**Background**

We build large inkjet printers and need an AC servo motor with an encoder and two leads to drive the carriage by belt. Motors travel boxed, alone or as spares. A technician swaps a whole motor on site and must not have to set its encoder.

**Goals**

- 400 W: 1.27 N m continuously at 3000 r/min, and 3.82 N m for up to 1 s when accelerating.
- Carry 245 N across the shaft at the middle of its key, and 74 N along it.
- IP54, with no fan, on a metal plate in air at 40 °C. Insulation to thermal class F (155 °C).
- A tug on either lead must not reach the joints inside.
- The shaft and key arrive undamaged.

**Constraints**

- Machine side: 60 mm square flange, four 4.5 mm holes on a 70 mm circle, pilot 50 h7 x 3 mm. M4 screws are fitted from the motor's side.
- Shaft 14 h6, reaching 30 mm from the mounting face, with a 5 x 5 x 20 mm key and an M5 thread in its end.
- At most 130 mm long behind the mounting face. Cable outlets, without the leads, within 50 mm of the shaft axis and on one side only. At most 1.6 kg without leads.
- Our drive has a 48 V bus and gives 10 A continuously and 30 A for 1 s. It reads 2500 lines, an index and commutation signals, differential, on 5 V.
- Leads about half a metre long, ending in a four-way power plug at 4.2 mm pitch and a 15-pin D-sub.
- 30,000 a year, at a middle price: reliable, without luxury.
- The maker builds small motors. Coils must be laid by machine, and a mould may have one side slide at most.

**Design reasoning**

**Torque from ten amps**

The drive sets the hardest limit. 1.27 N m at 3000 r/min is 1.27 x 314 = 399 W, and I have 10 A and 48/√2 = 34 V between lines to make it with. The 60 mm flange fixes how wide the motor can be.

I choose ten magnet poles and twelve teeth. Eight poles on twelve teeth would also wind simply, but each pole then carries a quarter more flux. The 2.6 mm yoke would have to grow to about 3.25 mm, taken from slots only about 9 mm deep. Eight poles also cog 24 times a turn, ten poles 60 times and more weakly. With 60 steps, one cogging period is 6 degrees, so I split the magnets into two rows staggered by 3 degrees, and the rows work against each other.

The stator could be twelve separate segments, which pack more copper, or one stamped ring. With segments, twelve joints decide how round the bore is, and the air gap is only 0.45 mm. I take the ring: 100 sheets of 0.5 mm M400-50A, 31 mm in the bore. The price is a free lane of about 1.9 mm between neighbouring coils for the winding needle.

The teeth are 4.4 mm wide. Even if the gap carried 1.0 T over the whole tooth pitch, they would see 8.12/4.4 = 1.85 T. Each tooth gets 24 turns of 0.75 mm wire, two coils in series and two paths a phase. I estimate a warm flux linkage of 0.0126 Wb, so 10 A gives 1.5 x 5 x 0.0126 x 14.1 = 1.34 N m in the gap. Iron, seal and bearings take about 0.07. That leaves 1.27 N m, with no real margin.

The magnets are bought NdFeB arcs, 3 mm thick in the middle, bonded to a laminated core and bound with glass fibre. At 3000 r/min a 3.7 g magnet pulls outward with only 5 N, so 0.15 mm of band is enough.

**Getting heat and reaction out**

A phase has about 0.119 ohm cold, so the copper loses 3 x 10² x 0.119 = 36 W, and about 53 W at 144 °C. Without a fan most of this leaves through the flange into the machine's plate. The stack therefore has to sit tight in metal.

A die-cast cup would join housing and flange in one piece. Over 75.5 mm, one degree of draft is 1.3 mm a side, and the wall I can afford at the flats is 2 mm. So the housing is a 6063 extrusion, bored straight, between an A380 die-cast flange and rear shield. Hollow corners let M4 screws in from behind; a 7 mm head clears the body by about 0.4 mm. Short M3 screws hold each end by itself, where through-rods would tie both ends together. The rear can then be closed before the rotor goes in.

The stack is shrunk in, 0.05 to 0.15 mm tight. At 175 °C the bore grows 56 x 23.4e-6 x 155 = 0.20 mm, so it drops in freely. At full interference the flats see about 0.15/56 x 69,000 = 185 MPa, above the 170 MPa guaranteed for 6063-T6, so I can't simply make the fit tighter; a narrower band or a stronger alloy is needed before release. Yet a housing 80 K above room temperature loses about 0.05 mm of grip, which is all the loosest pair has. A 3 x 3 x 8 mm key through the wall takes the torque in that case. At peak torque it holds 3.82/0.028 = 136 N, about 40 MPa on steel that yields above 200. What the lost contact adds to the winding's heat has to be worked out.

**Holding the rotor and its angle**

The belt pulls 26 mm in front of the middle of the front bearing, and the bearings stand 78 mm apart. The front one carries 245 x 104/78 = 327 N. A 6202, rated at about 7.65 kN, has a fatigue life near 70,000 h at 3000 r/min. The C45 shaft sees 19 MPa in bending there (6.4 N m on 15 mm); even tripled for notches and torque, 58 MPa is far below its fatigue strength of about 250.

A wave spring of 55 N takes up the front bearing's play and lets it float. The 6001 behind locates the rotor by a snap ring, which a spring-steel retainer clamps in the shield. A rearward push puts 74 + 55 = 129 N on that retainer; I estimate its clamping force at 300 N or more. With 245 x 26/78 = 82 N across it as well, the 6001 carries the equivalent of 0.56 x 82 + 1.7 x 129 = 265 N. Rated at about 5.1 kN, it has the shorter fatigue life of the two, near 40,000 h.

For the encoder, a bare disc and reader would be shorter, but someone would have to set their gap in clean air. I buy a cased hollow-shaft unit with its own bearings. It turns freely on a round 8 mm stub until two set screws clamp it, so shaft and magnets need no clocking to it. A phenolic cup stands between it and the hot shield.

**Two leads on one side**

The power lead leaves a moulded cap toward the shaft end. Its phases pass a window in the housing to a ring board that joins the 24 coil ends. The encoder lead leaves the rear cover through an outlet whose open guide lets it bend forward.

On each lead a crimped hexagon ferrule lies behind a wall, between two ribs: the wall takes pull, the ribs take twist. Its corners are rounded by only about 1 mm and catch the ribs by about 0.4 mm a side; rounded by 3 mm, they would catch by about 0.1 mm. A shallow pocket in the power cap's gasket makes room for the lowest corner there. Rubber bushes seal round the jackets, a gasket seals under the power cap, O-rings with 20% squeeze seal the three spigots, and a lip seal runs on the shaft. Cap and outlet are shaped to leave their moulds without slides. The cover needs one, for its side outlet.

Sheets are stamped, and insulators, cover, cap and outlet are injection moulded. At 30,000 a year that suits every one of them. Bearings, encoder, magnets, shaft seal, O-rings, plugs and screws are bought.

**Building it and opening it again**

1. The stator is insulated, wound, soldered to its board and varnished, then shrunk in and keyed.
2. The power cores go through the gasket, three to the board and the earth to the shield. Shield and cap close that end.
3. The rotor, with both bearings pressed on at the bench, slides in from the front between two centres. Otherwise the magnets would pull it onto the teeth.
4. Snap ring, flange and retainer follow, then cup and encoder. Direct current locks the rotor, the hub is turned to the index and clamped, and slots in the encoder's plate trim the rest.
5. Cover and outlet close. A plastic sleeve goes over shaft and key for the journey.

The encoder's inner cores run half round it, so the cover lifts off with the plug still in. The power lead is soldered, so changing it is factory work. On site the whole motor is swapped, with its zero already set.

**Against the brief**

- Continuous torque: 1.27 N m by estimate, with next to nothing in hand. To be tested first. If it falls short, the stack must grow; 14 mm of length is free.
- 3000 r/min on 48 V: about 30 of 34 V needed at rated load. To be tested.
- Peak torque: about 30 A for 3.82 N m, but by estimate only up to some 2500 r/min. To be tested. Above that it falls short, and fewer turns would take continuous torque I can't spare. A question to the buyer: may the carriage gather its last 500 r/min more gently?
- Shaft loads: met in strength and bearing fatigue. Grease life in the hot rear bearing is to be tested.
- Class F: I estimate 144 °C at the wire on the poorest mounting plate. To be tested. There the shield may reach 129 °C while the encoder is rated to 115 °C, so the cup must prove itself, or the encoder be rated higher. The PET liners and wedges and the FR4 board are commonly rated to only 130 °C and must become class F materials.
- IP54, and pull and twist on the leads: to be tested. NBR lasts only to about 100 °C, so the gasket, the power bush, the O-rings and the shaft seal must become FKM.
- Length: met, 115.2 mm over the cover's screw heads.
- Outlets: met, 43 mm from the axis. The encoder lead arches over the cap and needs about 55 mm there.
- Mass: met, 1.37 kg.
- Machine face and shaft: met. The shaft thickens for the seal 4.5 mm before the mounting face, so a pulley stops there; whether the buyer's fits is still to be asked.
- Plugs, leads and encoder signals: met. The power plug's pins are rated for 13 A, so their 30 A for 1 s is to be tested.
- Transit: the sleeve covers shaft and key; a drop test in the box is still to be done.
- Machine-laid coils: a 1.6 mm needle has about 0.15 mm a side in its lane, so a winding trial must show that the wires keep clear. One slide at most: met, in the cover.
- Price: not costed.

design.py (build123d, millimetres) builds the pieces and their assembly, and ends with product, the parts list, where each made piece names the folder of its shop programs. Its other words: bodies: what moves as one, the first standing still; joins: how the copies of a body hold; joints: a tree, each at 0 in the pose drawn; loose: taken away before the rest moves; cables: drawn only; order: each copy with the way it comes from, and how far; show: about six seconds of the product at work; stands: false if it is held, hung or bolted down; mounted: what a wall, door or bench holds; part_of: the larger machine; in_place: wound, tied or threaded where it sits; yearly: how many are made in a year; spec: the ratings, loads, sizes and flows of such a product; drives: what moves each axis; tools: tool points with their payload; tolerances: datums, sizes and fits that matter, by piece. Part 1 of 2:

FILE: design.py
"""AC servo motor, 60 mm flange: 400 W, 1.27 N m, 3000 r/min, 48 V, 10 A, ten poles, IP54, with encoder and two leads."""

import math
from functools import cache

from build123d import *


# The motor's pieces have z along the shaft, running back from the mounting face, and x toward the cable side.

# Body
FRAME = 60
HALF = FRAME / 2
EAR_T = 5.5
EAR_CHAMFER = 3
FLANGE_T = 10
HOUSING_L = 75.5
RIM_T = 3
COVER_L = 25
SHIELD_AT = FLANGE_T + HOUSING_L
COVER_AT = SHIELD_AT + RIM_T
FLAT_HALF = 20.6
HOLLOW_ROOT = 20
HOLLOW_R = 5.5
LOBE_R = 1.5
GROOVE_COUNT = 5
GROOVE_FIRST = 11
GROOVE_PITCH = 1.4
GROOVE_R = 0.4
GROOVE_DEPTH = 0.3
DRAFT = 1
FINE_DRAFT = 0.5
CAST_STOCK = 0.4
CAST_FILLET = 0.7
LEAD_IN = 0.5
QUARTERS = (0, 90, 180, 270)

# Mounting face: 60 mm servo flange, pilot 50 h7, four M4 screws on PCD 70
PILOT_D = 49.99
PILOT_H = 3
MOUNT_PCD = 70
MOUNT_HOLE_D = 4.5

# Body and cover screws, M3, set like a pinwheel
SCREW_OUT = 26.5
SCREW_SIDE = 16.5
SCREW_D = 3
SCREW_HOLE_D = 3.4
SCREW_THREAD_L = 8.5
SCREW_DRILL_L = 10.5
FLANGE_NOTCH_W = 7
FLANGE_NOTCH_DEPTH = 4.5
SMALL_SCREW_D = 2.5
SMALL_HOLE_D = 2.8
PITCH = {2.5: 0.45, 3: 0.5, 5: 0.8}

# Spigots with O-rings
FRONT_BORE_D = 55
STATOR_BORE_D = 56
COVER_BORE_D = 54
SPIGOT_PLAY = 0.04
COVER_PLAY = 0.2
SPIGOT_L = 3.5
O_RING_CORD = 1
O_GROOVE_W = 1.3
O_GROOVE_DEPTH = 0.8
O_GROOVE_FROM = 1

# Bearings (bore, outside, width, outside of the inner ring), lip seal and wave spring
FRONT_BEARING = (15, 35, 11, 21.4)  # 6202
REAR_BEARING = (12, 28, 8, 17.1)  # 6001 NR
FRONT_BEARING_AT = 3.5
REAR_BEARING_AT = 83
BEARING_END = REAR_BEARING_AT + REAR_BEARING[2]
FRONT_SEAT_D = FRONT_BEARING[1] + 0.02
REAR_SEAT_D = REAR_BEARING[1] + 0.01
BEARING_GRIP = 0.01
SNAP_GROOVE_D = 26.7  # the 6001 NR's groove and snap ring
SNAP_GROOVE_W = 0.95
SNAP_GROOVE_END = BEARING_END - 1.35
SNAP_RING_D = 30.8
SNAP_RING_T = 0.85
SNAP_RING_AT = SNAP_GROOVE_END - SNAP_RING_T
BEARING_PROUD = 0.3  # above the shield's bosses, so that the retainer meets even the smallest groove and ring first
SEAL_D = 25
SEAL_W = 4
THROAT_D = 20
SPRING_GAP = 1.5
SPRING_T = 0.4
SPRING_PRELOAD = 0.3
SPRING_D = (28, 34.5)
SPRING_WAVES = 3

# Inside of the castings
FLANGE_POCKET = (20.5, 24.5)
FLANGE_POCKET_FLOOR = 2.5
FLANGE_RIBS = 8
RIB_T = 2.2
LOBE_CORE_D = 4
SHIELD_HUB_R = 16
SHIELD_RECESS_D = 32.6
SHIELD_RING_R = 25
SEAT_PILOT_D = 48
BOSS_D = 6.5
RETAINER_R = 18.8
RETAINER_ANGLES = (0, 120, 240)
RETAINER_D = 33
RETAINER_HOLE_D = 24
RETAINER_EAR_R = 3.1
RETAINER_T = 1  # hard strip: it springs as the screws draw its ears down toward the bosses
EARTH_R = 20.7
EARTH_ANGLE = 60
LUG_T = 0.8

# Shaft: end 14 h6 x 30 with a DIN 6885 A key 5 x 5 x 20 and an M5 thread
SHAFT_OUT = 30
SHAFT_D = 13.99
KEY_W = 5
KEY_L = 20
KEY_AT = -17
KEYWAY_W = KEY_W - 0.03  # P9
KEYWAY_DEPTH = 3
KEY_ANGLE = 80
END_THREAD_D = 5
END_THREAD_L = 10
END_DRILL_L = 13
# Shaft inside the motor
SEAL_TRACK_AT = -4.5  # the pulley's stop, 1.5 before pilot and seal
SEAL_TRACK_D = FRONT_BEARING[0] - 0.04  # the bearing slips over it
COLLAR_D = 19
RING_SEAT_D = 16.5
CORE_SEAT_D = 16
NECK_D = 14
STUB_D = 7.99  # round, for an encoder with an 8 H7 hollow shaft
STUB_AT = 93.5
SHAFT_END = 105
CIRCLIP_GROOVE_D = 11.5  # DIN 471, 12 x 1
CIRCLIP_GROOVE_W = 1.1
CIRCLIP_T = 1
CORE_KEY_W = 3
CORE_KEY_R = 7
SHAFT_CHAMFER = 0.4

# Stator: 12 slots in one needle-wound ring
TEETH = 12
TOOTH_ANGLE = 360 / TEETH
SHEET_T = 0.5
SHEETS = 100
STACK_L = SHEETS * SHEET_T
STACK_AT = 20.5
STACK_END = STACK_AT + STACK_L
STATOR_ANGLE = 2.5  # the power cores pass between the coils' solder joints
STATOR_D = STATOR_BORE_D + 0.09
STATOR_BAND = (-0.02, 0.06)  # the blank grows as its die wears
STATOR_INNER_D = 31
TOOTH_W = 4.4
SLOT_TOP = 16.4
SLOT_BOTTOM = 24.9
SLOT_BOTTOM_R = 10
SLOT_CORNER_R = 0.5
SLOT_OPENING = 2.2  # for a carbide winding needle 1.6 wide
PEG_R = 26.7
PEG_D = 1.1
PEG_HOLE_D = 1.2
PEG_L = 1.5

# Stator key, DIN 6885 A 3 x 3 x 8: it lies in the housing's wall under the cap's gasket, and holds the stack when heat slackens the shrink fit
STATOR_KEY_W = 3
STATOR_KEY_L = 8
STATOR_KEY_AT = 66
STATOR_KEY_SIDE = STATOR_D / 2 * math.sin(math.radians(STATOR_ANGLE))  # over the middle of a tooth
STATOR_KEYWAY_W = STATOR_KEY_W - 0.03  # P9
STACK_GROOVE_W = STATOR_KEY_W + 0.1
STACK_GROOVE_FLOOR = STATOR_D / 2 - 0.9
STACK_GROOVE_R = 0.25
STACK_ANGLE = -TOOTH_ANGLE  # stack and insulators stand with a groove under the key

# Class F insulation: liners wrap the tooth shoes and reach into both insulators, and wedges shut the slots
LINER_T = 0.2
LINER_BEND_R = 0.3
LINER_CUFF = 1.5
LINER_L = STACK_L + 2 * LINER_CUFF
WEDGE_W = 3.4
WEDGE_R = 1
INSULATOR_D = 54.6
INSULATOR_H = 5.2
TERMINAL_D = 55.6
TERMINAL_H = 7.6
SADDLE_R = 2.1
CHANNEL_W = 0.77  # grips the wire, which is 0.8 over its enamel
CHANNEL_FROM = 1.5
BOARD_LUG = (1.2, 2, 3)
BOARD_LUG_R = 27
BOARD_LUG_ANGLES = [angle - 2.4 for angle in (60, 180, 270)]
BOARD_NOTCH_R = 1.8

# Winding: 24 turns a tooth, two coils in series, two paths a phase, in star
WIRE_D = 0.75
WIRE_PITCH = 0.8
LAYER_PITCH = WIRE_PITCH * math.sin(math.radians(60))
LAYER_TURNS = (10, 8, 5, 1)  # the layers nest, and leave a lane of 1.9 between the coils for the needle
WIRE_SEAT = 0.62  # from the iron to the middle of a wire that lies on the liner
FIRST_TURN = SLOT_BOTTOM - WIRE_SEAT
FIRST_LAYER = TOOTH_W / 2 + WIRE_SEAT
TURN_AT = LINER_CUFF - 0.4  # the end turns begin this far beyond the stack
LAYER_LIFT = 0.15  # at the back each layer crosses the one below
TURN_LIFTS = {10: 0.7, 18: 0.45, 19: 0.95, 20: 0.4, 23: 1.15}  # and these turns cross more: the steps up to the next layer, and what lies on them
LEAD_AT = 25.9
LEAD_BEND_AT = (1.8, 3.4)
LEAD_BEND_R = 1
BOARD_T = 1.6
LEAD_L = TERMINAL_H + BOARD_T + 0.7
RING_BOARD_AT = STACK_END + TERMINAL_H
RING_BOARD_INNER_D = 31.4
LEAD_HOLE_D = WIRE_D + 0.4
PHASE_HOLE_D = 1.8
PHASE_PLACES = {"U": (22, -TOOTH_ANGLE / 2), "V": (18.5, -TOOTH_ANGLE / 2), "W": (18.5, TOOTH_ANGLE / 2)}  # radius and angle, over the lanes between the coils

# Rotor: two staggered rows of ten arc magnets, 0.45 air gap over the band
POLES = 10
POLE_ANGLE = 360 / POLES
STAGGER = 3
CORE_D = 23.8
GLUE_LINE = 0.02
CORE_RIB_W = 0.8
CORE_RIB_H = 0.4
MAGNET_T = 3
MAGNET_EDGE = 2.3
MAGNET_END_PLAY = 0.25
MAGNET_L = STACK_L / 2 - 2 * MAGNET_END_PLAY
MAGNET_ARC = 31.5
BAND_T = 0.15
BALANCE_D = 27.5
BALANCE_T = 2.5
BALANCE_EDGE = 0.3
BALANCE_GRIP = 0.04
BALANCE_HOLE_D = 2.5
BALANCE_HOLE_L = 1.5
BALANCE_HOLE_R = 11

# Encoder: a bought hollow-shaft unit with its own bearings, on a spring plate with slots on PCD 40
SEAT_AT = BEARING_END - BEARING_PROUD
SEAT_H = 4
SEAT_DECK_T = 2
SEAT_INNER_D = 44.4
SEAT_HOLE_D = 13
SEAT_HEAD_HOLE_D = 5.8
SEAT_SCREW_R = 20
SEAT_SCREW_ANGLES = (90, 270)
ENCODER_AT = SEAT_AT + SEAT_H
ENCODER_D = 31
ENCODER_CASE = (4, 15.5)
ENCODER_PLATE_T = 0.3
ENCODER_FOOT_W = 12
ENCODER_TRIM = 8
HUB_BORE_D = 8
HUB_D = 14
HUB_COLLAR = (0.4, 3.7)
HUB_SLEEVE_D = 10
HUB_L = 13
SET_SCREW_AT = 2.1
SET_SCREW_L = 3
SET_SCREW_ANGLES = (-45, 45)
SOCKET_SIZE = (7.5, 22, 4.25)  # JST GH, 15 ways; it looks away from the outlet, so that the cores are long enough to lift the cover
SOCKET_AT = (-16.5, 0, 12.6)
SOCKET_POCKET = (3, 20, 3)
INNER_PLUG_L = 5.7
SIGNAL_WAYS = 15
SIGNAL_PITCH = 1.25

# Encoder cover
COVER_ROOF_T = 2.5
COVER_EDGE_R = 0.8
COVER_NOTCH_R = 3.3
COVER_NOTCH_DEPTH = 5

# Anchors: a hexagon ferrule is crimped on each jacket (across flats, bore) and lies behind a wall, between two ribs
POWER_FERRULE = (9, 6.9)
ENCODER_FERRULE = (8, 6)
FERRULE_L = 4
ANCHOR_RIB_T = 1.2
COVER_ANCHOR_AT = 26.2
CAP_BULKHEAD = (-8.8, -7.4)
CAP_RIB_AT = -5

# Encoder outlet; its pieces have x along the shaft and z away from the body
OUTLET_AT = 101.8
OUTLET_L = 21
OUTLET_W = 26.2
OUTLET_PAD = 0.3
OUTLET_BASE_H = 4.2
OUTLET_H = 12.2
GUIDE_FROM = -10
GUIDE_TOP_FROM = -5
GUIDE_TO = 5.2
# Its width, screws and bush
GUIDE_W = 12.4
OUTLET_ROOM_H = 2.2
OUTLET_RIM_T = 1.2
OUTLET_SCREW_Y = 9.4
OUTLET_SCREW_HOLE_D = 2.4
OUTLET_BOSS_D = 4.4
OUTLET_PILOT_D = 1.7
OUTLET_PILOT_L = 5.8
ENCODER_BUSH_D = 9.5
ENCODER_BUSH_L = 2.5
ENCODER_BUSH_FLANGE_D = 13
ENCODER_BUSH_BORE_D = 5.9
SQUEEZE = 1.2

# Power cap; its pieces have x along the shaft and z away from the body
CAP_AT = 70
CAP_L = 29
CAP_H = 13
CAP_TOP_L = 25.6
CAP_TOP_SHIFT = 1.1
CAP_SHOULDER_H = 4.5
# Its width, screws, bush, gasket and the window under it
CAP_W = 37.6
CAP_TOP_W = 20
CAP_WALL = 2
CAP_FRONT_WALL = 3.8
CAP_ROOM_W = 17
CAP_SCREW_X = -2
CAP_SCREW_Y = 16
CAP_SCREW_SEAT = 4
CAP_POCKET_D = 5.6
CAP_THREAD_L = 4.7
CAP_DRILL_L = 5.5
GASKET_T = 1
GASKET_GAP = 0.8
GASKET_W = 22
GASKET_COLLAR_L = 2
POWER_BUSH_R = 5.1
POWER_BUSH_AT = GASKET_GAP + POWER_BUSH_R
POWER_BUSH_FLANGE = (14, 1.5)
POWER_BUSH_NOSE = (9.6, 2.5)
POWER_BUSH_BORE_D = 7.2
POWER_BUSH_PLAY = 0.2
POWER_BUSH_GRIP = 0.2
WINDOW_AT = RING_BOARD_AT + BOARD_T + 1
WINDOW_L = 17
WINDOW_W = 4
CORE_LANES = (-6.5, -1, 1, 6.5)  # U, V, W and earth across the window

# Leads, plugs, sleeve and labels
POWER_LEAD_D = 7.5
ENCODER_LEAD_D = 6.5
CORE_WIRE_D = 2
CONDUCTOR_D = 1.5
CORE_LAY = 1.45
SIGNAL_WIRE_D = 0.9
SIGNAL_BEND_R = 3
CORE_MARKER_L = 8
SHRINK_L = 17
PLUG_W = 10
PLUG_L = 24
PLUG_PITCH = 4.2
HOOD_W = 23
HOOD_L = 38
HOOD_T = 15.5
HOOD_EAR_W = 32
HOOD_EAR = (-9.5, -2.5)
HOOD_SCREW = (9.3, -28.5)
HOOD_SCREW_SEAT = 4.7
HOOD_CLAMP_D = 6
JACK_PITCH = 25  # DE-15
SHELL_INSIDE = (16.92, 8.36)  # DE-15 male, IEC 60807-3
SHELL_R = 2.59
SHELL_ANGLE = 10
SHELL_T = 0.4
REAR_SHELL = (19.3, 10.7, 4.5)
JACK_THREAD_L = 5.5
JACK_BACK = 2.5  # unplugged, the jack screws stand back
SLEEVE_D = 21
SLEEVE_L = 27.5
SLEEVE_WALL = 0.9
SLEEVE_GRIP = 0.08
FILM_T = 0.1
LABEL_R = 0.8
NAMEPLATE = (41, 25)
NAMEPLATE_AT = 51
WARNING_LABEL = (15.5, 26)
WARNING_LABEL_AT = 101.5
SEAL_LABEL = (10.3, 21)
SEAL_LABEL_AT = 86.5
SEAL_LABEL_ANGLE = 7
LABEL_SHIFT = 1

UP = (Align.CENTER, Align.CENTER, Align.MIN)
DOWN = (Align.CENTER, Align.CENTER, Align.MAX)


def turned(point, angle):
    c, s = math.cos(math.radians(angle)), math.sin(math.radians(angle))
    return (point[0] * c - point[1] * s, point[0] * s + point[1] * c)


def polar(radius, angle):
    return turned((radius, 0), angle)


def lean(height, angle=DRAFT):
    return height * math.tan(math.radians(angle))


BODY_SCREWS = [turned((SCREW_OUT, SCREW_SIDE), a) for a in QUARTERS]
COVER_SCREWS = [turned((SCREW_OUT, -SCREW_SIDE), a) for a in QUARTERS]
MOUNT_HOLES = [polar(MOUNT_PCD / 2, a + 45) for a in QUARTERS]
RETAINER_SCREWS = [polar(RETAINER_R, a) for a in RETAINER_ANGLES]
SEAT_SCREWS = [polar(SEAT_SCREW_R, a) for a in SEAT_SCREW_ANGLES]
EARTH_SCREW = polar(EARTH_R, EARTH_ANGLE)
PHASE_PADS = {phase: polar(*place) for phase, place in PHASE_PLACES.items()}
CAP_SCREWS = [(CAP_SCREW_X, side * CAP_SCREW_Y) for side in (1, -1)]
OUTLET_SCREWS = [(0, side * OUTLET_SCREW_Y) for side in (1, -1)]


def shape(corners, plane=Plane.XY):
    """A sketch through the corners; a third number rounds that corner."""
    ring = list(zip(corners, [*corners[1:], corners[0]]))
    if sum(a[0] * b[1] - b[0] * a[1] for a, b in ring) < 0:
        corners = corners[::-1]
    with BuildSketch(plane) as sketch:
        Polygon(*[corner[:2] for corner in corners], align=None)
        for x, y, radius in (corner for corner in corners if len(corner) == 3):
            fillet(sketch.vertices().sort_by_distance((x, y, 0))[0], radius)
    return sketch.sketch


def section(corners):
    """Half a round piece's section, from (radius, z) corners."""
    return shape(corners, Plane.XZ)


def tube_section(inner_d, outer_d, length, edge):
    a, b = inner_d / 2, outer_d / 2
    return section([(a + edge, 0), (b - edge, 0), (b, edge), (b, length - edge), (b - edge, length), (a + edge, length), (a, length - edge), (a, edge)])


def body_outline(z=0):
    """The square with hollow corners that flange, housing, shield and cover share."""
    corner = [(HALF, FLAT_HALF, LOBE_R), (HOLLOW_ROOT, HOLLOW_ROOT, HOLLOW_R), (FLAT_HALF, HALF, LOBE_R)]
    return shape([(*turned(p, a), p[2]) for a in QUARTERS for p in corner], Plane.XY.offset(z))


def spigot(d, root, length, way):
    """A spigot's turned outline from its end to its shoulder, with the lead-in for the bore."""
    end = root + way * length
    return [(d / 2 - 0.3, end), (d / 2, end - way * LEAD_IN), (d / 2, root), (FRAME * 0.7, root)]


def o_groove(bore_d, root, way):
    """An O-ring groove: its root radius, and where it begins and ends along z."""
    return (bore_d / 2 - O_GROOVE_DEPTH, *sorted((root + way * O_GROOVE_FROM, root + way * (O_GROOVE_FROM + O_GROOVE_W))))


def groove_section(radius, z0, z1):
    return section([(radius, z0), (radius + 2, z0), (radius + 2, z1), (radius, z1)])


def cast_pockets(inner_r, outer_r, rib_angles, rib_t, top, depth, draft=2):
    """The pockets that radial ribs leave of a ring, below z = top."""
    with BuildPart() as pockets:
        with BuildSketch(Plane.XY.offset(top)):
            Circle(outer_r)
            Circle(inner_r, mode=Mode.SUBTRACT)
            for angle in rib_angles:
                with Locations(polar((inner_r + outer_r) / 2, angle)):
                    Rectangle(outer_r - inner_r + 2, rib_t, rotation=angle, mode=Mode.SUBTRACT)
            fillet(vertices(), 2 * CAST_FILLET)
        extrude(amount=depth, dir=(0, 0, -1), taper=draft)
        fillet(pockets.edges().group_by(Axis.Z)[0], CAST_FILLET)
    return pockets.part


def tapped_hole(d, thread_l, drill_l):
    """A blind tapped hole below z = 0."""
    with BuildPart() as hole:
        Cylinder(d / 2, thread_l, align=DOWN)
        Cylinder((d - PITCH[d]) / 2, drill_l, align=DOWN)
    return hole.part


# ---------------------------------------------------------------- front flange

FLANGE_END = FLANGE_T + SPIGOT_L
SPRING_AT = FRONT_BEARING_AT - SPRING_GAP
FLANGE_PILOT = spigot(PILOT_D, 0, PILOT_H, -1)
FLANGE_SEAL_BORE = [(SEAL_D / 2 + 0.3, -PILOT_H), (SEAL_D / 2, LEAD_IN - PILOT_H), (SEAL_D / 2, SEAL_W - PILOT_H), (THROAT_D / 2, SEAL_W - PILOT_H), (THROAT_D / 2, SPRING_AT)]
FLANGE_SPIGOT = spigot(FRONT_BORE_D - SPIGOT_PLAY, FLANGE_T, SPIGOT_L, 1)
FLANGE_BEARING_BORE = [(FRONT_SEAT_D / 2 + LEAD_IN, FLANGE_END), (FRONT_SEAT_D / 2, FLANGE_END - LEAD_IN), (FRONT_SEAT_D / 2, SPRING_AT), (THROAT_D / 2, SPRING_AT)]
FLANGE_GROOVE = o_groove(FRONT_BORE_D, FLANGE_T, 1)


@cache
def flange_casting():
    """The flange as die cast, parted at the back of its ears."""
    s, depth = CAST_STOCK, FLANGE_T + CAST_STOCK - FLANGE_POCKET_FLOOR
    front, back = -PILOT_H - s, FLANGE_END + s
    with BuildPart() as notch:
        with BuildSketch(Plane.XY.offset(FLANGE_NOTCH_DEPTH)), Locations((SCREW_OUT + 5, SCREW_SIDE)):
            SlotCenterToCenter(10, FLANGE_NOTCH_W - 0.4)
        extrude(amount=-FLANGE_NOTCH_DEPTH - s, taper=-2.5 * DRAFT)
        fillet(notch.edges().group_by(Axis.Z)[-1], 0.5)
    with BuildPart() as lobe_core:
        revolve(section([(0, 0), (LOBE_CORE_D / 2, 0), (LOBE_CORE_D / 2 - lean(depth, 3), -depth, 1), (0, -depth)]), Axis.Z)
    with BuildPart() as casting:
        with BuildSketch(Plane.XY.offset(EAR_T)):
            Rectangle(FRAME, FRAME)
            chamfer(vertices(), EAR_CHAMFER)
        extrude(amount=-EAR_T - s, taper=DRAFT)
        extrude(body_outline(EAR_T), amount=FLANGE_T + s - EAR_T, taper=DRAFT)
        # pilot and spigot
        pilot, inner = PILOT_D / 2 + s, FRONT_BORE_D / 2 + s
        revolve(section([
            (0, front), (pilot - 0.1, front), (pilot + 0.1, -s, CAST_FILLET), (inner + 1, -s), (inner + 1, FLANGE_T + s), (inner + 0.1, FLANGE_T + s, CAST_FILLET), (inner - 0.1, back), (0, back),
        ]), Axis.Z)
        # notches for the heads of the body screws
        with PolarLocations(0, len(QUARTERS)):
            add(notch.part, mode=Mode.SUBTRACT)
        # pockets between the ribs round the bearing boss, and in the lobes that have no screw
        add(cast_pockets(*FLANGE_POCKET, [360 * k / FLANGE_RIBS for k in range(FLANGE_RIBS)], RIB_T, back, back - FLANGE_POCKET_FLOOR), mode=Mode.SUBTRACT)
        with Locations(*[(x, y, FLANGE_T + s) for x, y in COVER_SCREWS]):
            add(lobe_core.part, mode=Mode.SUBTRACT)
        # cored bores
        seal, throat, seat = SEAL_D / 2 - s, THROAT_D / 2 - s, FRONT_SEAT_D / 2 - s
        shoulder, floor = SEAL_W - PILOT_H - s, SPRING_AT + s
        revolve(section([(0, front), (seal + 0.1, front), (seal - 0.1, shoulder, 0.8), (throat - 0.1, shoulder), (throat, floor), (seat - 0.25, floor, 0.8), (seat + 0.1, back), (0, back)]), Axis.Z, mode=Mode.SUBTRACT)
    return casting.part


def make_front_flange():
    far = FLANGE_PILOT[-1][0]
    with BuildPart() as flange:
        add(flange_casting())
        revolve(section([*FLANGE_SEAL_BORE[::-1], *FLANGE_PILOT, (far, -2 * PILOT_H), (0, -2 * PILOT_H), (0, SPRING_AT)]), Axis.Z, mode=Mode.SUBTRACT)
        revolve(section([*FLANGE_BEARING_BORE[::-1], *FLANGE_SPIGOT, (far, 2 * FLANGE_T), (0, 2 * FLANGE_T), (0, SPRING_AT)]), Axis.Z, mode=Mode.SUBTRACT)
        revolve(groove_section(*FLANGE_GROOVE), Axis.Z, mode=Mode.SUBTRACT)
        with Locations(*MOUNT_HOLES):
            Hole(MOUNT_HOLE_D / 2)
        with Locations(*BODY_SCREWS):
            Hole(SCREW_HOLE_D / 2)
    return flange.part


# ---------------------------------------------------------------- housing

STATOR_SHOULDER = STACK_AT - FLANGE_T
HOUSING_CHAMFER = 0.4


def housing_profile(bore_d):
    """The extruded section."""
    with BuildSketch() as profile:
        add(body_outline())
        grooves = [(HALF + GROOVE_R - GROOVE_DEPTH, side * (GROOVE_FIRST + k * GROOVE_PITCH)) for side in (1, -1) for k in range(GROOVE_COUNT)]
        with PolarLocations(0, len(QUARTERS)), Locations(*grooves):
            Circle(GROOVE_R, mode=Mode.SUBTRACT)
        Circle(bore_d / 2, mode=Mode.SUBTRACT)
    return profile.sketch


def make_housing():
    front, back, c = FRONT_BORE_D / 2, STATOR_BORE_D / 2, HOUSING_CHAMFER
    cable_side = Plane((HALF, 0, -FLANGE_T), x_dir=(0, 0, 1), z_dir=(1, 0, 0))
    screw_hole = tapped_hole(SCREW_D, SCREW_THREAD_L, SCREW_DRILL_L)
    cap_hole = tapped_hole(SMALL_SCREW_D, CAP_THREAD_L, CAP_DRILL_L)
    with BuildPart() as housing:
        extrude(housing_profile(FRONT_BORE_D - 1), amount=HOUSING_L)
        revolve(section([(0, 0), (front + c, 0), (front, c), (front, STATOR_SHOULDER), (back, STATOR_SHOULDER), (back, HOUSING_L - c), (back + c, HOUSING_L), (0, HOUSING_L)]), Axis.Z, mode=Mode.SUBTRACT)
        with Locations(*[(x, y, HOUSING_L) for x, y in BODY_SCREWS + COVER_SCREWS]):
            add(screw_hole, mode=Mode.SUBTRACT)
        with Locations(*[Location((x, y, 0), (180, 0, 0)) for x, y in BODY_SCREWS]):
            add(screw_hole, mode=Mode.SUBTRACT)
        with Locations(cable_side), Locations(*[(CAP_AT + x, y) for x, y in CAP_SCREWS]):
            add(cap_hole, mode=Mode.SUBTRACT)
        # window for the power cores
        with BuildSketch(cable_side), Locations((WINDOW_AT, 0)):
            SlotOverall(WINDOW_L, WINDOW_W, rotation=90)
        # slot for the stator key
        with BuildSketch(cable_side), Locations((STATOR_KEY_AT, -STATOR_KEY_SIDE)):
            SlotOverall(STATOR_KEY_L, STATOR_KEYWAY_W)
        extrude(amount=-5, mode=Mode.SUBTRACT)
    return housing.part


# ---------------------------------------------------------------- rear shield

SHIELD_RECESS_AT = SNAP_RING_AT - SHIELD_AT
SHIELD_HUB_TO = SEAT_AT - SHIELD_AT
SHIELD_END = RIM_T + SPIGOT_L
SHIELD_FRONT_SPIGOT = spigot(STATOR_BORE_D - SPIGOT_PLAY, 0, SPIGOT_L, -1)
SHIELD_REAR_SPIGOT = spigot(COVER_BORE_D - COVER_PLAY, RIM_T, SPIGOT_L, 1)
# The bearing comes in from the front with the rotor; the retainer bears on its outer ring and clamps the snap ring to the floor of the recess.
SHIELD_BORE = [(REAR_SEAT_D / 2 + LEAD_IN, -SPIGOT_L), (REAR_SEAT_D / 2, 2 * LEAD_IN - SPIGOT_L), (REAR_SEAT_D / 2, SHIELD_RECESS_AT + 1)]
SHIELD_RECESS = [
    (SEAT_PILOT_D / 2 + 0.3, SHIELD_END), (SEAT_PILOT_D / 2, SHIELD_END - 0.3), (SEAT_PILOT_D / 2, SHIELD_HUB_TO),
    (SHIELD_RECESS_D / 2 + 0.3, SHIELD_HUB_TO), (SHIELD_RECESS_D / 2, SHIELD_HUB_TO - 0.3), (SHIELD_RECESS_D / 2, SHIELD_RECESS_AT), (REAR_SEAT_D / 2 - 1, SHIELD_RECESS_AT),
]
SHIELD_FRONT_GROOVE = o_groove(STATOR_BORE_D, 0, -1)
SHIELD_REAR_GROOVE = o_groove(COVER_BORE_D, RIM_T, 1)


@cache
def shield_casting():
    """The shield as die cast, parted at the front of its rim."""
    s, slope = CAST_STOCK, lean(SPIGOT_L, 4)
    front, back, top = -SPIGOT_L - s, SHIELD_END + s, SHIELD_HUB_TO + s
    inner, outer, pilot = STATOR_BORE_D / 2 + s, COVER_BORE_D / 2 + s, SEAT_PILOT_D / 2 - s
    seat, recess, floor = REAR_SEAT_D / 2 - s, SHIELD_RECESS_D / 2 - s, SHIELD_RECESS_AT + s
    with BuildPart() as casting:
        extrude(body_outline(-s), amount=RIM_T + 2 * s, taper=DRAFT)
        Cylinder(outer - 1, 4 * RIM_T, mode=Mode.SUBTRACT)
        # web, bearing hub and both spigots
        revolve(section([
            (seat - 0.25, front), (SHIELD_HUB_R, front), (SHIELD_HUB_R + slope, 0, 0.8), (SHIELD_RING_R, 0, 0.8), (SHIELD_RING_R + slope, front),
            (inner - 0.1, front), (inner + 0.1, -s, CAST_FILLET), (inner + 1, -s), (inner + 1, RIM_T + s), (outer + 0.1, RIM_T + s, CAST_FILLET), (outer - 0.1, back), (pilot + 0.1, back),
            (pilot, top, CAST_FILLET), (recess + 0.1, top), (recess - 0.05, floor, 0.8), (seat + 0.1, floor),
        ]), Axis.Z)
        # pockets between the screw bosses, which run as ribs from hub to spigot
        add(cast_pockets(SHIELD_RECESS_D / 2 + 2, pilot - 1, (*RETAINER_ANGLES, *SEAT_SCREW_ANGLES, EARTH_ANGLE), BOSS_D - 1, top, top - RIM_T, draft=4), mode=Mode.SUBTRACT)
    return casting.part


def make_rear_shield():
    far = SHIELD_FRONT_SPIGOT[-1][0]
    with BuildPart() as shield:
        add(shield_casting())
        revolve(section([*SHIELD_BORE[::-1], *SHIELD_FRONT_SPIGOT, (far, -2 * SPIGOT_L), (0, -2 * SPIGOT_L), (0, SHIELD_BORE[-1][1])]), Axis.Z, mode=Mode.SUBTRACT)
        revolve(section([*SHIELD_RECESS[::-1], *SHIELD_REAR_SPIGOT, (far, 2 * SHIELD_END), (0, 2 * SHIELD_END), (0, SHIELD_RECESS_AT)]), Axis.Z, mode=Mode.SUBTRACT)
        revolve(groove_section(*SHIELD_FRONT_GROOVE), Axis.Z, mode=Mode.SUBTRACT)
        revolve(groove_section(*SHIELD_REAR_GROOVE), Axis.Z, mode=Mode.SUBTRACT)
        with Locations(*BODY_SCREWS, *COVER_SCREWS):
            Hole(SCREW_HOLE_D / 2)
        with Locations(*RETAINER_SCREWS, *SEAT_SCREWS):
            Hole(SMALL_SCREW_D / 2)
        with Locations(EARTH_SCREW):
            Hole(SCREW_D / 2)
    return shield.part


def make_bearing_retainer():
    with BuildPart() as retainer:
        with BuildSketch() as outline:
            Circle(RETAINER_D / 2)
            with Locations(*RETAINER_SCREWS):
                Circle(RETAINER_EAR_R)
            fillet([v for v in outline.vertices() if abs(math.hypot(v.X, v.Y) - RETAINER_D / 2) < 0.01], 1.5)
            Circle(RETAINER_HOLE_D / 2, mode=Mode.SUBTRACT)
            with Locations(*RETAINER_SCREWS):
                Circle(SMALL_HOLE_D / 2, mode=Mode.SUBTRACT)
        extrude(amount=RETAINER_T)
    return retainer.part


# ---------------------------------------------------------------- stator

PEGS = [polar(PEG_R, a) for a in QUARTERS]
STACK_GROOVE = [(x, STATOR_KEY_SIDE + side * STACK_GROOVE_W / 2) for x, side in ((STACK_GROOVE_FLOOR, 1), (STACK_GROOVE_FLOOR, -1), (STATOR_D / 2 + 0.5, -1), (STATOR_D / 2 + 0.5, 1))]
STACK_GROOVES = [[(*turned(p, a - STACK_ANGLE - STATOR_ANGLE), STACK_GROOVE_R) for p in STACK_GROOVE] for a in QUARTERS]


def slot_side(inset=0):
    """One side of a slot that lies along x: the tip and the root of the tooth's shoe, the slot's corner and the middle of its bottom."""
    half = TOOTH_ANGLE / 2
    top, side, bottom = SLOT_TOP + inset, TOOTH_W / 2 + inset, SLOT_BOTTOM - inset
    root = side / math.cos(math.radians(half)) - lean(top, half)
    return [(top, -SLOT_OPENING / 2), (top, root), turned((bottom, side), -half), turned((bottom, lean(bottom, half)), -half)]


def both_sides(corners):
    """The corners and their mirror image across x; the last lies on x."""
    return [*corners, *[(x, -y, *radius) for x, y, *radius in corners[-2::-1]]]


def slot_corners():
    tip, root, corner, middle = slot_side()
    return both_sides([(STATOR_INNER_D / 2 - 1, tip[1]), tip, root, (*corner, SLOT_CORNER_R), (*middle, SLOT_BOTTOM_R)])


def make_stator_lamination():
    slot, grooves = shape(slot_corners()), [shape(corners) for corners in STACK_GROOVES]
    with BuildPart() as lamination:
        with BuildSketch():
            Circle(STATOR_D / 2)
            Circle(STATOR_INNER_D / 2, mode=Mode.SUBTRACT)
            with PolarLocations(0, TEETH, start_angle=TOOTH_ANGLE / 2):
                add(slot, mode=Mode.SUBTRACT)
            with Locations(*PEGS):
                Circle(PEG_HOLE_D / 2, mode=Mode.SUBTRACT)
            # grooves that clock the stack in the winder and the press; one of them takes the key
            add(grooves, mode=Mode.SUBTRACT)
        extrude(amount=SHEET_T)
    return lamination.part


def liner_path():
    """The middle of the film, from one lip round the slot's bottom to the other."""
    return both_sides(slot_side(LINER_T / 2 + GLUE_LINE))


LINER_RADII = (LINER_BEND_R, LINER_BEND_R, SLOT_BOTTOM_R - LINER_T - GLUE_LINE, LINER_BEND_R, LINER_BEND_R)


def make_slot_liner():
    with BuildPart() as liner:
        with BuildSketch():
            with BuildLine():
                FilletPolyline(*liner_path(), radius=[r + LINER_T / 2 for r in LINER_RADII])
            trace(line_width=LINER_T)
        extrude(amount=LINER_L, dir=(0, 0, 1))
    return liner.part


def make_slot_wedge():
    with BuildPart() as wedge:
        with BuildSketch():
            RectangleRounded(LINER_L, WEDGE_W, WEDGE_R)
        extrude(amount=LINER_T)
    return wedge.part


def insulator_ring(outer_d, height):
    """What both insulators share. They follow the sheet's outline, so that the liners' cuffs lie inside them."""
    tip, root = (turned(p, TOOTH_ANGLE / 2) for p in slot_side()[:2])
    mouth = polar(STATOR_INNER_D / 2, TOOTH_ANGLE / 2 - math.degrees(math.asin(SLOT_OPENING / STATOR_INNER_D)))
    top = TURN_AT + FIRST_LAYER - WIRE_PITCH / 2
    foot, crest = TOOTH_W / 2, TOOTH_W / 2 - lean(top, FINE_DRAFT)
    # on each tooth a saddle for the end turns, and a cheek that keeps them out of the bore
    with BuildPart() as tooth:
        with BuildSketch():
            with BuildLine():
                back = Polyline(*[(x, -y) for x, y in (mouth, tip, root)], root, tip, mouth)
                ThreePointArc(back @ 1, (STATOR_INNER_D / 2, 0), back @ 0)
            make_face()
        extrude(amount=height, taper=FINE_DRAFT)
        saddle = shape([(-foot, 0), (foot, 0), (crest, top, SADDLE_R), (-crest, top, SADDLE_R)], Plane.YZ.offset(root[0] - 0.3))
        extrude(saddle, amount=SLOT_BOTTOM - root[0] + 0.6)
    with BuildPart() as ring:
        with BuildSketch():
            Circle(outer_d / 2)
        extrude(amount=height, taper=FINE_DRAFT)
        with BuildSketch():
            RegularPolygon(SLOT_BOTTOM, TEETH, major_radius=False, rotation=TOOTH_ANGLE / 2)
            fillet(vertices(), SLOT_BOTTOM_R)
        extrude(amount=height, taper=-FINE_DRAFT, mode=Mode.SUBTRACT)
        with PolarLocations(0, TEETH):
            add(tooth.part)
        with Locations(*PEGS):
            Cone(PEG_D / 2 - 0.05, PEG_D / 2, PEG_L, align=DOWN)
    return ring.part


def make_end_insulator():
    return insulator_ring(INSULATOR_D, INSULATOR_H)


def make_terminal_insulator():
    with BuildPart() as insulator:
        add(insulator_ring(TERMINAL_D, TERMINAL_H))
        # channels into which the needle lays each coil's two ends; they hold them upright, under the board's holes
        with BuildSketch(Plane.XY.offset(CHANNEL_FROM)):
            with PolarLocations(0, TEETH), Locations(*[(x - 0.5, y) for x, y in coil_leads()]):
                SlotCenterToCenter(1, CHANNEL_W)
        extrude(amount=TERMINAL_H, mode=Mode.SUBTRACT)
        # lugs that key the connection board, and guide it before the wire ends enter
        with BuildSketch(Plane.XY.offset(TERMINAL_H)):
            for angle in BOARD_LUG_ANGLES:
                with Locations(polar(BOARD_LUG_R, angle - STACK_ANGLE)):
                    Rectangle(*BOARD_LUG[:2], rotation=angle - STACK_ANGLE)
        extrude(amount=BOARD_LUG[2], taper=2 * DRAFT)
    return insulator.part


def coil_places():
    """Where the wire lies beside the tooth, turn by turn: along the tooth, across it, and the layer."""
    places = []
    for layer, count in enumerate(LAYER_TURNS):
        row = [(FIRST_TURN - (k + layer % 2 / 2) * WIRE_PITCH, FIRST_LAYER + layer * LAYER_PITCH, layer) for k in range(count)]
        places += row[::-1] if layer % 2 else row
    return places


def coil_leads():
    """Where the start and the finish stand in the terminal insulator."""
    first, last = coil_places()[0], coil_places()[-1]
    return [(LEAD_AT, first[1]), (LEAD_AT, -last[1])]


def lead_crank(end):
    """The two 45 degree bends that take the start (0) or the finish (1) from its leg out into the rim."""
    (x, _, _), (_, y), z = coil_places()[-end], coil_leads()[end], STACK_L + LEAD_BEND_AT[end]
    up, out, setback = Vector(0, 0, 1), Vector(1, 0, 1).normalized(), lean(LEAD_BEND_R, 22.5)
    corners = ((Vector(x, y, z), up, out), (Vector(LEAD_AT, y, z + LEAD_AT - x), out, up))
    return [(corner - before * setback, corner + after * setback, before, after) for corner, before, after in corners]


def coil_bends():
    """The bends in winding order: from, to, and the wire's heading before and after. The end turns are half circles, and step on at the back."""
    places, up, turns = coil_places(), Vector(0, 0, 1), []
    for number, ((x, y, layer), after) in enumerate(zip(places, [*places[1:], None]), 1):
        turns.append((Vector(x, y, -TURN_AT), Vector(x, -y, -TURN_AT), -up, up))
        if after:
            back = STACK_L + TURN_AT + TURN_LIFTS.get(number, layer * LAYER_LIFT)
            turns.append((Vector(x, -y, back), Vector(*after[:2], back), up, -up))
    return [*[(b, a, -after, -before) for a, b, before, after in lead_crank(0)[::-1]], *turns, *lead_crank(1)]


def make_coil():
    start, finish = (Vector(x, y, STACK_L + LEAD_L) for x, y in coil_leads())
    with BuildPart() as coil:
        with BuildLine() as wire:
            here = start
            for a, b, before, _ in coil_bends():
                Line(here, a)
                TangentArc(a, b, tangent=before)
                here = b
            Line(here, finish)
        with BuildSketch(Plane(start)):
            Circle(WIRE_D / 2)
        sweep(path=wire.wire())
    return coil.part


def make_connection_board():
    with BuildPart() as board:
        with BuildSketch():
            Circle(TERMINAL_D / 2)
            Circle(RING_BOARD_INNER_D / 2, mode=Mode.SUBTRACT)
            with Locations(*[polar(TERMINAL_D / 2, a) for a in BOARD_LUG_ANGLES]):
                Circle(BOARD_NOTCH_R, mode=Mode.SUBTRACT)
            with PolarLocations(0, TEETH), Locations(*coil_leads()):
                Circle(LEAD_HOLE_D / 2, mode=Mode.SUBTRACT)
            with Locations(*PHASE_PADS.values()):
                Circle(PHASE_HOLE_D / 2, mode=Mode.SUBTRACT)
        extrude(amount=BOARD_T)
    return board.part


# ---------------------------------------------------------------- rotor

COLLAR_AT = FRONT_BEARING_AT + FRONT_BEARING[2]
RING_SEAT_AT = STACK_AT - BALANCE_T
NECK_AT = STACK_END + BALANCE_T + 0.5
# each step of the shaft: diameter, from, to
SHAFT_STEPS = [
    (SHAFT_D, -SHAFT_OUT, SEAL_TRACK_AT),
    (SEAL_TRACK_D, SEAL_TRACK_AT, SPRING_AT),
    (FRONT_BEARING[0] + BEARING_GRIP, SPRING_AT, COLLAR_AT),
    (COLLAR_D, COLLAR_AT, RING_SEAT_AT),
    (RING_SEAT_D, RING_SEAT_AT, STACK_AT),
    (CORE_SEAT_D, STACK_AT, NECK_AT),
    (NECK_D, NECK_AT, REAR_BEARING_AT),
    (REAR_BEARING[0] + BEARING_GRIP, REAR_BEARING_AT, STUB_AT),
    (STUB_D, STUB_AT, SHAFT_END),
]
CENTRE_HOLE_D = 2.5
BALANCE_HOLES = [polar(BALANCE_HOLE_R, k * POLE_ANGLE) for k in range(POLES)]


def shaft_outline(steps, c=SHAFT_CHAMFER):
    """The turned outline, with a chamfer at each outer edge; a low step is all chamfer, and the neck keeps its whole shoulder for the rear bearing."""
    corners = []
    for before, (d, z0, z1), after in zip([(0,), *steps], steps, [*steps[1:], (0,)]):
        corners += [(d / 2 - c, z0)] if d - before[0] > 4 * c else []
        corners += [(d / 2, z0 + c if d > before[0] else z0)]
        falls = d - after[0] if z1 != REAR_BEARING_AT else 0
        corners += [(d / 2, z1 - c if falls > 0 else z1)]
        corners += [(d / 2 - c, z1)] if falls > 4 * c else []
    return corners


def make_shaft():
    end_hole = tapped_hole(END_THREAD_D, END_THREAD_L, END_DRILL_L)
    with BuildPart() as shaft:
        revolve(section([(0, -SHAFT_OUT), *shaft_outline(SHAFT_STEPS), (CENTRE_HOLE_D / 2, SHAFT_END), (0, SHAFT_END - CENTRE_HOLE_D / 2)]), Axis.Z)
        revolve(groove_section(CIRCLIP_GROOVE_D / 2, BEARING_END, BEARING_END + CIRCLIP_GROOVE_W), Axis.Z, mode=Mode.SUBTRACT)
        with Locations(Location((0, 0, -SHAFT_OUT), (180, 0, 0))):
            add(end_hole, mode=Mode.SUBTRACT)
        # keyways for the pulley and for the rotor core
        with BuildSketch(Plane.YZ.offset(SHAFT_D / 2 - KEYWAY_DEPTH)), Locations((0, KEY_AT)):
            SlotOverall(KEY_L, KEYWAY_W, rotation=90)
        with BuildSketch(Plane.YZ.offset(CORE_KEY_R)), Locations((0, (STACK_AT + NECK_AT + CORE_KEY_W / 2) / 2)):
            SlotCenterToCenter(NECK_AT + CORE_KEY_W / 2 - STACK_AT, CORE_KEY_W, rotation=90)
        extrude(amount=KEY_W, mode=Mode.SUBTRACT)
    return shaft.part


def make_rotor_lamination():
    """The key tab stands half the stagger off a pole, so that the second row is the same sheet turned over."""
    with BuildPart() as lamination:
        with BuildSketch():
            Circle(CORE_D / 2)
            with PolarLocations(CORE_D / 2, POLES, start_angle=(POLE_ANGLE + STAGGER) / 2):
                RectangleRounded(2 * CORE_RIB_H, CORE_RIB_W, 0.25)
            Circle(CORE_SEAT_D / 2 + GLUE_LINE, mode=Mode.SUBTRACT)
            with Locations((CORE_KEY_R + 1.1, 0)):
                RectangleRounded(2, CORE_KEY_W - 0.06, 0.25)
        extrude(amount=SHEET_T)
    return lamination.part


def make_magnet():
    inner, half = CORE_D / 2 + GLUE_LINE, MAGNET_ARC / 2
    with BuildPart() as magnet:
        with BuildSketch():
            with BuildLine():
                seat = ThreePointArc(polar(inner, -half), (inner, 0), polar(inner, half))
                crown = ThreePointArc(polar(inner + MAGNET_EDGE, -half), (CORE_D / 2 + MAGNET_T, 0), polar(inner + MAGNET_EDGE, half))
                Line(seat @ 0, crown @ 0)
                Line(seat @ 1, crown @ 1)
            make_face()
        extrude(amount=MAGNET_L, dir=(0, 0, 1))
    return magnet.part


def make_tube(inner_d, outer_d, length):
    with BuildPart() as tube:
        with BuildSketch():
            Circle(outer_d / 2)
            Circle(inner_d / 2, mode=Mode.SUBTRACT)
        extrude(amount=length)
    return tube.part


def make_magnet_band():
    return make_tube(CORE_D + 2 * MAGNET_T, CORE_D + 2 * (MAGNET_T + BAND_T), STACK_L)


def balance_ring(seat_d):
    with BuildPart() as ring:
        revolve(tube_section(seat_d - BALANCE_GRIP, BALANCE_D, BALANCE_T, BALANCE_EDGE), Axis.Z)
        # pockets for balancing putty
        with Locations(*[(x, y, BALANCE_T) for x, y in BALANCE_HOLES]):
            Cylinder(BALANCE_HOLE_D / 2, BALANCE_HOLE_L, align=DOWN, mode=Mode.SUBTRACT)
    return ring.part


def make_front_balance_ring():
    """It slips over the core's seat, and is tight only on its own."""
    return balance_ring(RING_SEAT_D)


def make_balance_ring():
    return balance_ring(CORE_SEAT_D)

# ---------------------------------------------------------------- encoder seat


def make_encoder_seat():
    """A cup that keeps the shield's heat and the bearing's grease from the encoder."""
    outer, inner, centre, deck = SEAT_PILOT_D / 2 - 0.1, SEAT_INNER_D / 2, SEAT_HOLE_D / 2, SEAT_H - SEAT_DECK_T
    with BuildPart() as seat:
        revolve(section([(centre, SEAT_H), (outer, SEAT_H), (outer - lean(SEAT_H), 0.3), (outer - 0.3, 0), (inner + lean(deck), 0), (inner, deck), (centre + lean(SEAT_DECK_T), deck)]), Axis.Z)
        # feet under the encoder's screws
        with BuildSketch(Plane.XY.offset(deck)), Locations(*SEAT_SCREWS):
            Circle(BOSS_D / 2)
        extrude(amount=-deck, taper=DRAFT)
        with Locations(*SEAT_SCREWS):
            Cone(SMALL_HOLE_D / 2 + lean(SEAT_H), SMALL_HOLE_D / 2, SEAT_H, align=UP, mode=Mode.SUBTRACT)
        with Locations(*RETAINER_SCREWS):
            Cone(SEAT_HEAD_HOLE_D / 2 + lean(SEAT_H), SEAT_HEAD_HOLE_D / 2, SEAT_H, align=UP, mode=Mode.SUBTRACT)
    return seat.part


# ---------------------------------------------------------------- cover and cable outlets

PAD_PLANE = Plane((HALF + OUTLET_PAD, 0, OUTLET_AT - COVER_AT), x_dir=(0, 0, 1), z_dir=(1, 0, 0))


def cover_notches():
    """The outlines of the notches that clear the heads of the body screws, at their ceiling."""
    x, y = SCREW_OUT - COVER_NOTCH_R + 0.1, SCREW_SIDE - COVER_NOTCH_R + 0.1
    notch = shape([(x, y, COVER_NOTCH_R - 0.1), (HALF + 2, y), (HALF + 2, FLAT_HALF + 2), (x, FLAT_HALF + 2)])
    with BuildSketch(Plane.XY.offset(COVER_NOTCH_DEPTH)) as notches:
        with PolarLocations(0, len(QUARTERS)):
            add(notch)
    return notches.sketch


def cover_room():
    """The room under the cover, less the flat and the two ribs that anchor the lead's ferrule."""
    bore, depth, middle = COVER_BORE_D / 2, COVER_L - COVER_ROOF_T, OUTLET_AT - COVER_AT
    reach, gap = ENCODER_FERRULE[0] / 2 + 1, ENCODER_FERRULE[0] / 2 + 0.05
    with BuildPart() as room:
        revolve(section([(0, 0), (bore + 0.2, 0), (bore, LEAD_IN), (bore - lean(depth, 0.6), depth, 1.5), (0, depth)]), Axis.Z)
        with BuildSketch(Plane.XY.offset(depth)):
            with Locations((COVER_ANCHOR_AT - lean(depth - middle, FINE_DRAFT), 0)):
                Rectangle(2, 2 * (gap + ANCHOR_RIB_T), align=(Align.MIN, Align.CENTER))
            with Locations(*[(COVER_ANCHOR_AT - 1, side * (gap + ANCHOR_RIB_T / 2)) for side in (1, -1)]):
                Rectangle(FERRULE_L, ANCHOR_RIB_T)
        extrude(amount=middle - reach - depth, taper=FINE_DRAFT, mode=Mode.SUBTRACT)
    return room.part


def make_encoder_cover():
    with BuildPart() as cover:
        extrude(body_outline(), amount=COVER_L, taper=DRAFT)
        fillet(cover.edges().group_by(Axis.Z)[-1], COVER_EDGE_R)
        # pad and screw bosses for the outlet
        with BuildSketch(PAD_PLANE.offset(-2)):
            RectangleRounded(OUTLET_L, OUTLET_W, 1.5)
        extrude(amount=2)
        with Locations(PAD_PLANE), Locations(*OUTLET_SCREWS):
            Cone(OUTLET_BOSS_D / 2, OUTLET_BOSS_D / 2 - 0.1, OUTLET_ROOM_H, align=UP)
        add(cover_room(), mode=Mode.SUBTRACT)
        extrude(cover_notches(), amount=-COVER_NOTCH_DEPTH, taper=-DRAFT, mode=Mode.SUBTRACT)
        with Locations(*COVER_SCREWS):
            Cone(SCREW_HOLE_D / 2 + 0.15, SCREW_HOLE_D / 2 - 0.1, COVER_L, align=UP, mode=Mode.SUBTRACT)
        # the lobes behind the notches are cored out
        with Locations(*BODY_SCREWS):
            Cone(SCREW_HOLE_D / 2 + 0.15, SCREW_HOLE_D / 2 - 0.1, COVER_L - COVER_ROOF_T, align=UP, mode=Mode.SUBTRACT)
        with Locations(PAD_PLANE):
            Cone(ENCODER_BUSH_D / 2 - 0.1, ENCODER_BUSH_D / 2, ENCODER_BUSH_L + 0.1, align=DOWN, mode=Mode.SUBTRACT)
            Cone(ENCODER_LEAD_D / 2 + 0.15, ENCODER_LEAD_D / 2 + 0.25, 6, align=DOWN, mode=Mode.SUBTRACT)
        with Locations(PAD_PLANE.offset(OUTLET_ROOM_H)), Locations(*OUTLET_SCREWS):
            Cylinder(OUTLET_PILOT_D / 2, OUTLET_PILOT_L, align=DOWN, mode=Mode.SUBTRACT)
    return cover.part


def make_encoder_outlet():
    way = ENCODER_LEAD_D + 0.5
    with BuildPart() as outlet:
        with BuildSketch():
            RectangleRounded(OUTLET_L, OUTLET_W, 1.5)
        extrude(amount=OUTLET_BASE_H, taper=DRAFT)
        fillet(outlet.edges().group_by(Axis.Z)[-1], 0.4)
        # guide that lets the lead bend toward the shaft end
        with BuildSketch(Plane.XY.offset(OUTLET_BASE_H)), Locations(((GUIDE_FROM + GUIDE_TO) / 2, 0)):
            RectangleRounded(GUIDE_TO - GUIDE_FROM, GUIDE_W, 1)
        with BuildSketch(Plane.XY.offset(OUTLET_H)), Locations(((GUIDE_TOP_FROM + GUIDE_TO - 0.2) / 2, 0)):
            RectangleRounded(GUIDE_TO - 0.2 - GUIDE_TOP_FROM, GUIDE_W - 0.4, 1)
        loft()
        with BuildSketch(Plane.XY.offset(OUTLET_BASE_H)), Locations((-OUTLET_L / 2, 0)):
            SlotCenterToCenter(OUTLET_L, way + 0.2)
        extrude(amount=OUTLET_H, taper=-DRAFT, mode=Mode.SUBTRACT)
        with BuildSketch():
            RectangleRounded(OUTLET_L - 2 * OUTLET_RIM_T, OUTLET_W - 2 * OUTLET_RIM_T, 1)
        extrude(amount=OUTLET_ROOM_H, taper=DRAFT, mode=Mode.SUBTRACT)
        Cylinder(way / 2, OUTLET_BASE_H, align=UP, mode=Mode.SUBTRACT)
        with Locations(*OUTLET_SCREWS):
            Hole(OUTLET_SCREW_HOLE_D / 2)
    return outlet.part


def make_encoder_bush():
    """Its bore grips the lead; the outlet squeezes its flange onto the pad."""
    lead, body, flange, top = ENCODER_BUSH_BORE_D / 2, ENCODER_BUSH_D / 2, ENCODER_BUSH_FLANGE_D / 2, OUTLET_ROOM_H * SQUEEZE
    with BuildPart() as bush:
        revolve(section([(lead, -ENCODER_BUSH_L), (body - 0.2, -ENCODER_BUSH_L), (body, 0), (flange, 0), (flange - 0.1, top, 0.5), (lead, top)]), Axis.Z)
    return bush.part


CAP_ROOM = (CAP_FRONT_WALL - CAP_L / 2, CAP_L / 2 - CAP_WALL)


def bush_outline(plane, more=0):
    """The power bush's D: round above the lead, flat on the gasket."""
    r = POWER_BUSH_R + more
    foot = (r + lean(POWER_BUSH_R, 2 * DRAFT), -POWER_BUSH_R)
    with BuildSketch(plane) as outline:
        with BuildLine():
            Polyline((-r, 0), (-foot[0], foot[1]), foot, (r, 0))
            ThreePointArc((r, 0), (0, r), (-r, 0))
        make_face()
    return outline.sketch


def cap_hollows():
    """All that is taken out of the cap from below."""
    front, back = CAP_ROOM
    wing = (GASKET_W / 2 + 0.3, CAP_W / 2 - CAP_WALL)
    boss = CAP_POCKET_D / 2 + 1.6
    with BuildPart() as hollows:
        # room for the cores; a bulkhead backs the bush's flange and takes the ferrule's pull, and two ribs its twist
        with BuildSketch():
            with Locations(((front + back) / 2, 0)):
                RectangleRounded(back - front, CAP_ROOM_W, 1)
            with Locations((sum(CAP_BULKHEAD) / 2, 0)):
                Rectangle(CAP_BULKHEAD[1] - CAP_BULKHEAD[0], CAP_ROOM_W, mode=Mode.SUBTRACT)
            with Locations(*[(CAP_RIB_AT, side * CAP_ROOM_W / 2) for side in (1, -1)]):
                Rectangle(ANCHOR_RIB_T, CAP_ROOM_W - POWER_FERRULE[0] - 0.4, mode=Mode.SUBTRACT)
        extrude(amount=CAP_H - CAP_WALL + POWER_BUSH_GRIP, taper=DRAFT)
        extrude(bush_outline(Plane((CAP_BULKHEAD[0] - 0.5, 0, POWER_BUSH_AT), x_dir=(0, 1, 0), z_dir=(1, 0, 0)), POWER_LEAD_D / 2 + 0.1 - POWER_BUSH_R), amount=CAP_BULKHEAD[1] - CAP_BULKHEAD[0] + 1, dir=(1, 0, 0))
        extrude(bush_outline(Plane((front + 1, 0, POWER_BUSH_AT), x_dir=(0, 1, 0), z_dir=(1, 0, 0))), amount=CAP_FRONT_WALL + 3, dir=(-1, 0, 0))
        # the wings stand on the housing and set the gasket's squeeze
        Box(CAP_L + 4, 2 * wing[0], GASKET_GAP, align=UP)
        for side in (1, -1):
            for x0, x1 in ((CAP_WALL + 0.5 - CAP_L / 2, CAP_SCREW_X - boss), (CAP_SCREW_X + boss, back)):
                for z, inset, outer in ((0, 0, wing[1]), (CAP_SHOULDER_H - 0.8, 0.1, wing[1] - 0.1), (CAP_H - 5, 0.4, wing[0] + 1.2)):
                    inner = wing[0] - 0.1 + inset
                    with BuildSketch(Plane.XY.offset(z)), Locations(((x0 + x1) / 2, side * (inner + outer) / 2)):
                        Rectangle(x1 - x0 - 2 * inset, outer - inner)
                loft(ruled=True)
    return hollows.part


def make_power_cap():
    shrink = 2 * lean(CAP_SHOULDER_H)
    with BuildPart() as cap:
        with BuildSketch():
            RectangleRounded(CAP_L, CAP_W, 1.5)
        with BuildSketch(Plane.XY.offset(CAP_SHOULDER_H)):
            RectangleRounded(CAP_L - shrink, CAP_W - shrink, 1.5)
        with BuildSketch(Plane.XY.offset(CAP_H)), Locations((CAP_TOP_SHIFT, 0)):
            RectangleRounded(CAP_TOP_L, CAP_TOP_W, 1.5)
        loft(ruled=True)
        fillet(cap.edges().group_by(Axis.Z)[-1], 0.6)
        add(cap_hollows(), mode=Mode.SUBTRACT)
        with BuildSketch(Plane.XY.offset(CAP_SCREW_SEAT)), Locations(*[(x, y + math.copysign(3, y)) for x, y in CAP_SCREWS]):
            SlotCenterToCenter(6, CAP_POCKET_D, rotation=90)
        extrude(amount=CAP_H, taper=-DRAFT, mode=Mode.SUBTRACT)
        with Locations(*CAP_SCREWS):
            Hole(SMALL_HOLE_D / 2)
    return cap.part


def make_power_bush():
    """Its z runs along the lead into the cap, from the inner face of the cap's front wall. The cap presses it onto the lead and the gasket."""
    with BuildPart() as bush:
        extrude(bush_outline(Plane.XY.offset(POWER_BUSH_PLAY), POWER_BUSH_GRIP), amount=CAP_FRONT_WALL + POWER_BUSH_PLAY, dir=(0, 0, -1))
        with BuildSketch(Plane.XY.offset(POWER_BUSH_PLAY)):
            RectangleRounded(POWER_BUSH_FLANGE[0], 2 * POWER_BUSH_R, 0.5)
        extrude(amount=POWER_BUSH_FLANGE[1])
        with Locations((0, 0, -CAP_FRONT_WALL)):
            Cone(POWER_BUSH_NOSE[0] / 2 - 0.2, POWER_BUSH_NOSE[0] / 2, POWER_BUSH_NOSE[1], align=DOWN)
        Hole(POWER_BUSH_BORE_D / 2)
    return bush.part


def make_cap_gasket():
    """Its collar lines the housing's window, and holds each core in its lane."""
    window = WINDOW_AT - CAP_AT
    with BuildPart() as gasket:
        with BuildSketch():
            RectangleRounded(CAP_L - 0.4, GASKET_W, 1)
        extrude(amount=GASKET_T)
        with BuildSketch(), Locations((window, 0)):
            SlotOverall(WINDOW_L, WINDOW_W, rotation=90)
        extrude(amount=-GASKET_COLLAR_L, taper=DRAFT)
        with BuildSketch():
            with Locations((window, CORE_LANES[0]), (window, CORE_LANES[3])):
                Circle(CORE_WIRE_D / 2)
            with Locations((window, 0)):
                SlotCenterToCenter(CORE_LANES[2] - CORE_LANES[1], CORE_WIRE_D, rotation=90)
        extrude(amount=GASKET_COLLAR_L, both=True, mode=Mode.SUBTRACT)
        # pocket, 0.3 deep, for the lowest corner of the ferrule
        with Locations((FERRULE_AT + FERRULE_L / 2, 0, GASKET_T)):
            Box(FERRULE_L + 0.4, 3, 0.6, mode=Mode.SUBTRACT)
    return gasket.part


def make_label(size):
    with BuildPart() as label:
        with BuildSketch():
            RectangleRounded(*size, LABEL_R)
        extrude(amount=FILM_T)
    return label.part


def make_nameplate():
    return make_label(NAMEPLATE)
